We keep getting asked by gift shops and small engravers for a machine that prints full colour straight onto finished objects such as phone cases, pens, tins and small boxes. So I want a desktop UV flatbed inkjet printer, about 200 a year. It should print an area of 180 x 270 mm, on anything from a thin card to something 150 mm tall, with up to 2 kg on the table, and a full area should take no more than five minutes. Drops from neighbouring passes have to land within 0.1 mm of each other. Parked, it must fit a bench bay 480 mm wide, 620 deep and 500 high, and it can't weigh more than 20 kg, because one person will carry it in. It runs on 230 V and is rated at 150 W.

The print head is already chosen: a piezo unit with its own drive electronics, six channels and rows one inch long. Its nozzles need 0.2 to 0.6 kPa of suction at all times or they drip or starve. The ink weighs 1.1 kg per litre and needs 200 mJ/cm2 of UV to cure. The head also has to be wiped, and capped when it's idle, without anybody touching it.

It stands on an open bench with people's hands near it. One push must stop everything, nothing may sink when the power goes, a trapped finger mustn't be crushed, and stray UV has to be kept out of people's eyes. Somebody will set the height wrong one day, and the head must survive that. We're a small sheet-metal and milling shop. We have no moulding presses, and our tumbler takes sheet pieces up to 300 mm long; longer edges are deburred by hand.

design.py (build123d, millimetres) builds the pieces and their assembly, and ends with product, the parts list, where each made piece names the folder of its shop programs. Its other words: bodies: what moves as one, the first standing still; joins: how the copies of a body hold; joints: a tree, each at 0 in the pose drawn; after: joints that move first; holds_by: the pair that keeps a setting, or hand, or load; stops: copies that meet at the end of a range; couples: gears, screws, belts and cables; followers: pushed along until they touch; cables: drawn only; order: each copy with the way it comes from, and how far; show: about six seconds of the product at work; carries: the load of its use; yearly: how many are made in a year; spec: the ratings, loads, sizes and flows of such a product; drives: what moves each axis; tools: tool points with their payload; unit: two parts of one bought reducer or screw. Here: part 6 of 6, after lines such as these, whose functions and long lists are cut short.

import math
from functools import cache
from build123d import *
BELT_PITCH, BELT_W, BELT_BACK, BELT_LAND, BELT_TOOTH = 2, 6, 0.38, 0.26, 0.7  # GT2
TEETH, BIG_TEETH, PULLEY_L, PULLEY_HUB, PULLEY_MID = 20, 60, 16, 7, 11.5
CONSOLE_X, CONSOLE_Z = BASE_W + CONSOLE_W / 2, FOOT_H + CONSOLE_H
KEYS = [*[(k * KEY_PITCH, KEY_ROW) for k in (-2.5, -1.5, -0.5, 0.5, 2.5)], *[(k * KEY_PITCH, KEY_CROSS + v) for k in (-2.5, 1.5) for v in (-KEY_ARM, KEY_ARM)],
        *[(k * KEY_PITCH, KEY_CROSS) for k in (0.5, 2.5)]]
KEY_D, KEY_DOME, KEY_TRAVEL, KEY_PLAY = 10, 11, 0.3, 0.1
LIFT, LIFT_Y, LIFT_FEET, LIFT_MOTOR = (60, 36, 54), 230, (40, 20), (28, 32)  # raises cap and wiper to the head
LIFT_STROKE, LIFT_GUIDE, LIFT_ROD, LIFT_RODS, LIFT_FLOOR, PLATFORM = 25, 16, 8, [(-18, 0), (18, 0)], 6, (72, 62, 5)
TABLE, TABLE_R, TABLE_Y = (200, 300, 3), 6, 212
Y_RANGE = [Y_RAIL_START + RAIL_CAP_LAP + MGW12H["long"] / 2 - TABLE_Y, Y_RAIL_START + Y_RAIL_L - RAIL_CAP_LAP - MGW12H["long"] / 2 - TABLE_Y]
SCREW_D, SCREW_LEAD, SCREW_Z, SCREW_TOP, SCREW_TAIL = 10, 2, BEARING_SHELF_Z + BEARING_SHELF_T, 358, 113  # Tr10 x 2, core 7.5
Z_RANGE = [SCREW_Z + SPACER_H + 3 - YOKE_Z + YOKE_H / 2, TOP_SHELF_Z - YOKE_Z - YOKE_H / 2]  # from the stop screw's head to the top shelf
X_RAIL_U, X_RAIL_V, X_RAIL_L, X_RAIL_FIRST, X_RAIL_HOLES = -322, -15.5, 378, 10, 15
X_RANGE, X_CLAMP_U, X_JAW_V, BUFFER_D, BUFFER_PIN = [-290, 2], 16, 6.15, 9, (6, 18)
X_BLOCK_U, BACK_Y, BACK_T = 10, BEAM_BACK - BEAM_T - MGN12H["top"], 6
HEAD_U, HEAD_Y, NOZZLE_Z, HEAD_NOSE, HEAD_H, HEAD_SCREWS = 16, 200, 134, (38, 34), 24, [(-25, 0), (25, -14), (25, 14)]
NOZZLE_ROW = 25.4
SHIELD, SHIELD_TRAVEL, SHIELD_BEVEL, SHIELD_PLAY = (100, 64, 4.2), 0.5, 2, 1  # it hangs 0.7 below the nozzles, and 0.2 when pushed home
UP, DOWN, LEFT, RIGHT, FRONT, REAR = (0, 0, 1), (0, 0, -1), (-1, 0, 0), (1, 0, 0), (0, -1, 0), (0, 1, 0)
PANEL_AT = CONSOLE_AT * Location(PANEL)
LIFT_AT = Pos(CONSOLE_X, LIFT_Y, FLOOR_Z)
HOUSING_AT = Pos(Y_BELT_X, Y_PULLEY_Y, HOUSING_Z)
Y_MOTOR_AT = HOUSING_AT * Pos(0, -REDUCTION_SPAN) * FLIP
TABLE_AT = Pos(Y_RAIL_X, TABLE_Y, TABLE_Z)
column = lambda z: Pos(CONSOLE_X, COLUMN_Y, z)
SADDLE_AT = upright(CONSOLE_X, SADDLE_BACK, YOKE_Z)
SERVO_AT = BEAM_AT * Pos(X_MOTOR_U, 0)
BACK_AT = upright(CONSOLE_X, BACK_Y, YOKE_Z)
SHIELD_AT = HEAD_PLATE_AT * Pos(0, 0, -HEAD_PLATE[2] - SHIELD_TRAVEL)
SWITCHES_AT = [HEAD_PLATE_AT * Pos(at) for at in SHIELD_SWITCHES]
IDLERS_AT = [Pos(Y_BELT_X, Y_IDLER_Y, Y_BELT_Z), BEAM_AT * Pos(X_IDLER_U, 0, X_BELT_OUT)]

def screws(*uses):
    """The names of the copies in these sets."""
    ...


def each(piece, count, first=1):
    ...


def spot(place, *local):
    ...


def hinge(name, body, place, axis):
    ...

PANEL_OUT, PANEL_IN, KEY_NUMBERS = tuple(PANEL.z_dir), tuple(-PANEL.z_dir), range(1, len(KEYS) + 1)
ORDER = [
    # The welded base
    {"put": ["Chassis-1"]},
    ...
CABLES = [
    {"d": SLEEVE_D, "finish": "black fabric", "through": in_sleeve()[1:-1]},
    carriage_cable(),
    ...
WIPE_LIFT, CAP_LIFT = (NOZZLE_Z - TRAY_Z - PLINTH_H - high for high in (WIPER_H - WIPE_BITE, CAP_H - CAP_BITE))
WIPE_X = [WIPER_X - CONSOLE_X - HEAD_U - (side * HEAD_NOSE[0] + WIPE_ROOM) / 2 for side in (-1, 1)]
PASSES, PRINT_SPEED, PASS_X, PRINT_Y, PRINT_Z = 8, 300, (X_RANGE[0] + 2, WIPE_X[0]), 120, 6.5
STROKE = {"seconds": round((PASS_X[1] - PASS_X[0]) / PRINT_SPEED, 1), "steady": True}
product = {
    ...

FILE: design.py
    "joints": [
        {"name": "Y", "type": "slide", "on": "base", "moves": "table", "at": spot(TABLE_AT), "axis": REAR, "range": Y_RANGE},
        {"name": "Z", "type": "slide", "on": "base", "moves": "beam", "at": spot(SADDLE_AT), "axis": UP, "range": Z_RANGE},
        {"name": "X", "type": "slide", "on": "beam", "moves": "carriage", "at": spot(BACK_AT, X_BLOCK_U, X_RAIL_V), "axis": RIGHT, "range": X_RANGE},
        {"name": "station", "type": "slide", "on": "base", "moves": "station", "at": spot(LIFT_AT, 0, 0, LIFT[2]), "axis": UP, "range": [0, LIFT_STROKE], "after": {"Z": LIFT_STROKE - CAP_LIFT}},
        {"name": "shield", "type": "slide", "on": "carriage", "moves": "shield", "at": spot(SHIELD_AT), "axis": UP, "range": [0, SHIELD_TRAVEL]},
        *[{"name": f"plunger {n}", "type": "slide", "on": "carriage", "moves": f"plunger {n}", "at": spot(place), "axis": UP, "range": [0, SHIELD_TRAVEL]} for n, place in enumerate(SWITCHES_AT, 1)],
        hinge("Y shaft", "base", HOUSING_AT, UP), hinge("Y motor", "base", Y_MOTOR_AT, UP), hinge("Y idler", "base", IDLERS_AT[0], UP),
        hinge("Z screw", "base", column(SCREW_Z), UP),
        hinge("X motor", "beam", SERVO_AT, REAR), hinge("X idler", "beam", IDLERS_AT[1], REAR),
        *[{"name": f"key {n}", "type": "slide", "on": "base", "moves": f"key {n}", "at": spot(PANEL_AT, *at), "axis": PANEL_IN, "range": [0, KEY_TRAVEL],
           "holds_by": [f"Key cap-{n}", "Overlay-1"]} for n, at in zip(KEY_NUMBERS, KEYS)],  # its dome returns the key
    ],
    "stops": [
        *[{"joint": "Y", "at": end, "between": ["Y block-1", cap]} for end, cap in zip(Y_RANGE, each("Rail cap", 2))],
        *[{"joint": "X", "at": end, "between": ["X belt clamp-1", stop]} for end, stop in zip(X_RANGE, each("Buffer", 2))],
        {"joint": "Z", "at": Z_RANGE[0], "between": ["Nut block-1", *screws("Z stop")]}, {"joint": "Z", "at": Z_RANGE[1], "between": ["Nut block-1", "Top shelf-1"]},
        *[{"joint": "station", "at": end, "between": ["Lift platform-1", "Lift base-1"]} for end in (0, LIFT_STROKE)],
        {"joint": "shield", "at": 0, "between": ["Lamp shield-1", "Shoulder screw-1"]}, {"joint": "shield", "at": SHIELD_TRAVEL, "between": ["Lamp shield-1", "Head plate-1"]},
        *[{"joint": f"key {n}", "at": end, "between": [f"Key cap-{n}", "Overlay-1"]} for n in KEY_NUMBERS for end in (0, KEY_TRAVEL)],
    ],
    "followers": [{"joint": f"plunger {n}", "between": [f"Switch plunger-{n}", "Lamp shield-1"], "toward": -1} for n in (1, 2)],
    "couples": [
        {"follows": "Y shaft", "drive": "Y", "ratio": -360 / (TEETH * BELT_PITCH), "between": ["Y pulley-1", "Toothed plate-1"], "belt": "Y belt-1"},
        {"follows": "Y motor", "drive": "Y shaft", "ratio": BIG_TEETH / TEETH, "between": ["Motor pulley-1", "Big pulley-1"], "belt": "Reduction belt-1"},
        {"follows": "Y idler", "drive": "Y shaft", "ratio": 1, "between": ["Idler wheel-1", "Y pulley-1"], "belt": "Y belt-1"},
        {"follows": "Z screw", "drive": "Z", "ratio": -360 / SCREW_LEAD, "between": ["Lead screw-1", "Lead nut-1"], "unit": True},
        {"follows": "X motor", "drive": "X", "ratio": 360 / (TEETH * BELT_PITCH), "between": ["Motor pulley-2", "X belt clamp-1"], "belt": "X belt-1"},
        {"follows": "X idler", "drive": "X motor", "ratio": 1, "between": ["Idler wheel-2", "Motor pulley-2"], "belt": "X belt-1"},
    ],
    "drives": [
        {"joint": "Y", "by": ["Stepper motor-1", "Stepper shaft-1"], "rated": 26, "peak": 60, "speed": 100},  # the belt's working pull; at 0.6 A the motor holds 0.15 N m, through 3:1 at 85%
        {"joint": "Z", "by": ["Stepper motor-2", "Stepper shaft-2"], "rated": 58, "peak": 116, "speed": 10},  # half and all of 0.15 N m on a lead of 2 at 25%; the screw locks itself
        {"joint": "X", "by": ["Servo motor-1", "Servo shaft-1"], "rated": 11, "peak": 13, "speed": 600},  # 0.07 N m, and 0.082 at the cap of 2 A, on the pulley's radius
        {"joint": "station", "by": ["Lift base-1", "Lift platform-1"], "rated": 20, "peak": 40, "speed": 10},  # as sold; the cap takes 8 N
    ],
    "tools": [{"on": "Printhead-1", "at": (CONSOLE_X + HEAD_U, HEAD_Y, NOZZLE_Z), "payload_kg": 0}, {"on": "Table-1", "at": spot(TABLE_AT, 0, 0, TABLE[2]), "payload_kg": 2}],
    "carries": [{"on": ["Table-1"], "newtons": 20}],
    "cables": CABLES,
    "order": ORDER,
    "show": [{"move": {"Z": 90, "Y": -160}, "seconds": 1.1}, {"move": {"Z": PRINT_Z, "Y": PRINT_Y, "X": PASS_X[0]}, "seconds": 1.1},
             {"move": {"X": PASS_X[1]}, **STROKE}, {"move": {"X": PASS_X[0]}, **STROKE}, {"move": {"Y": PRINT_Y - NOZZLE_ROW / PASSES}, "seconds": 0.1}, {"move": {"X": PASS_X[1]}, **STROKE},
             {"move": {"station": PRINT_Z + WIPE_LIFT}, "seconds": 0.4}, {"move": {"X": WIPE_X[1]}, "seconds": 0.4}, {"move": {"station": PRINT_Z}, "seconds": 0.2},
             {"move": {"X": 0, "Y": 0}, "seconds": 0.6}, {"move": {"station": PRINT_Z + CAP_LIFT}, "seconds": 0.3}],
    "spec": {"grams": 17000, "volts": 230, "watts": 150},
}
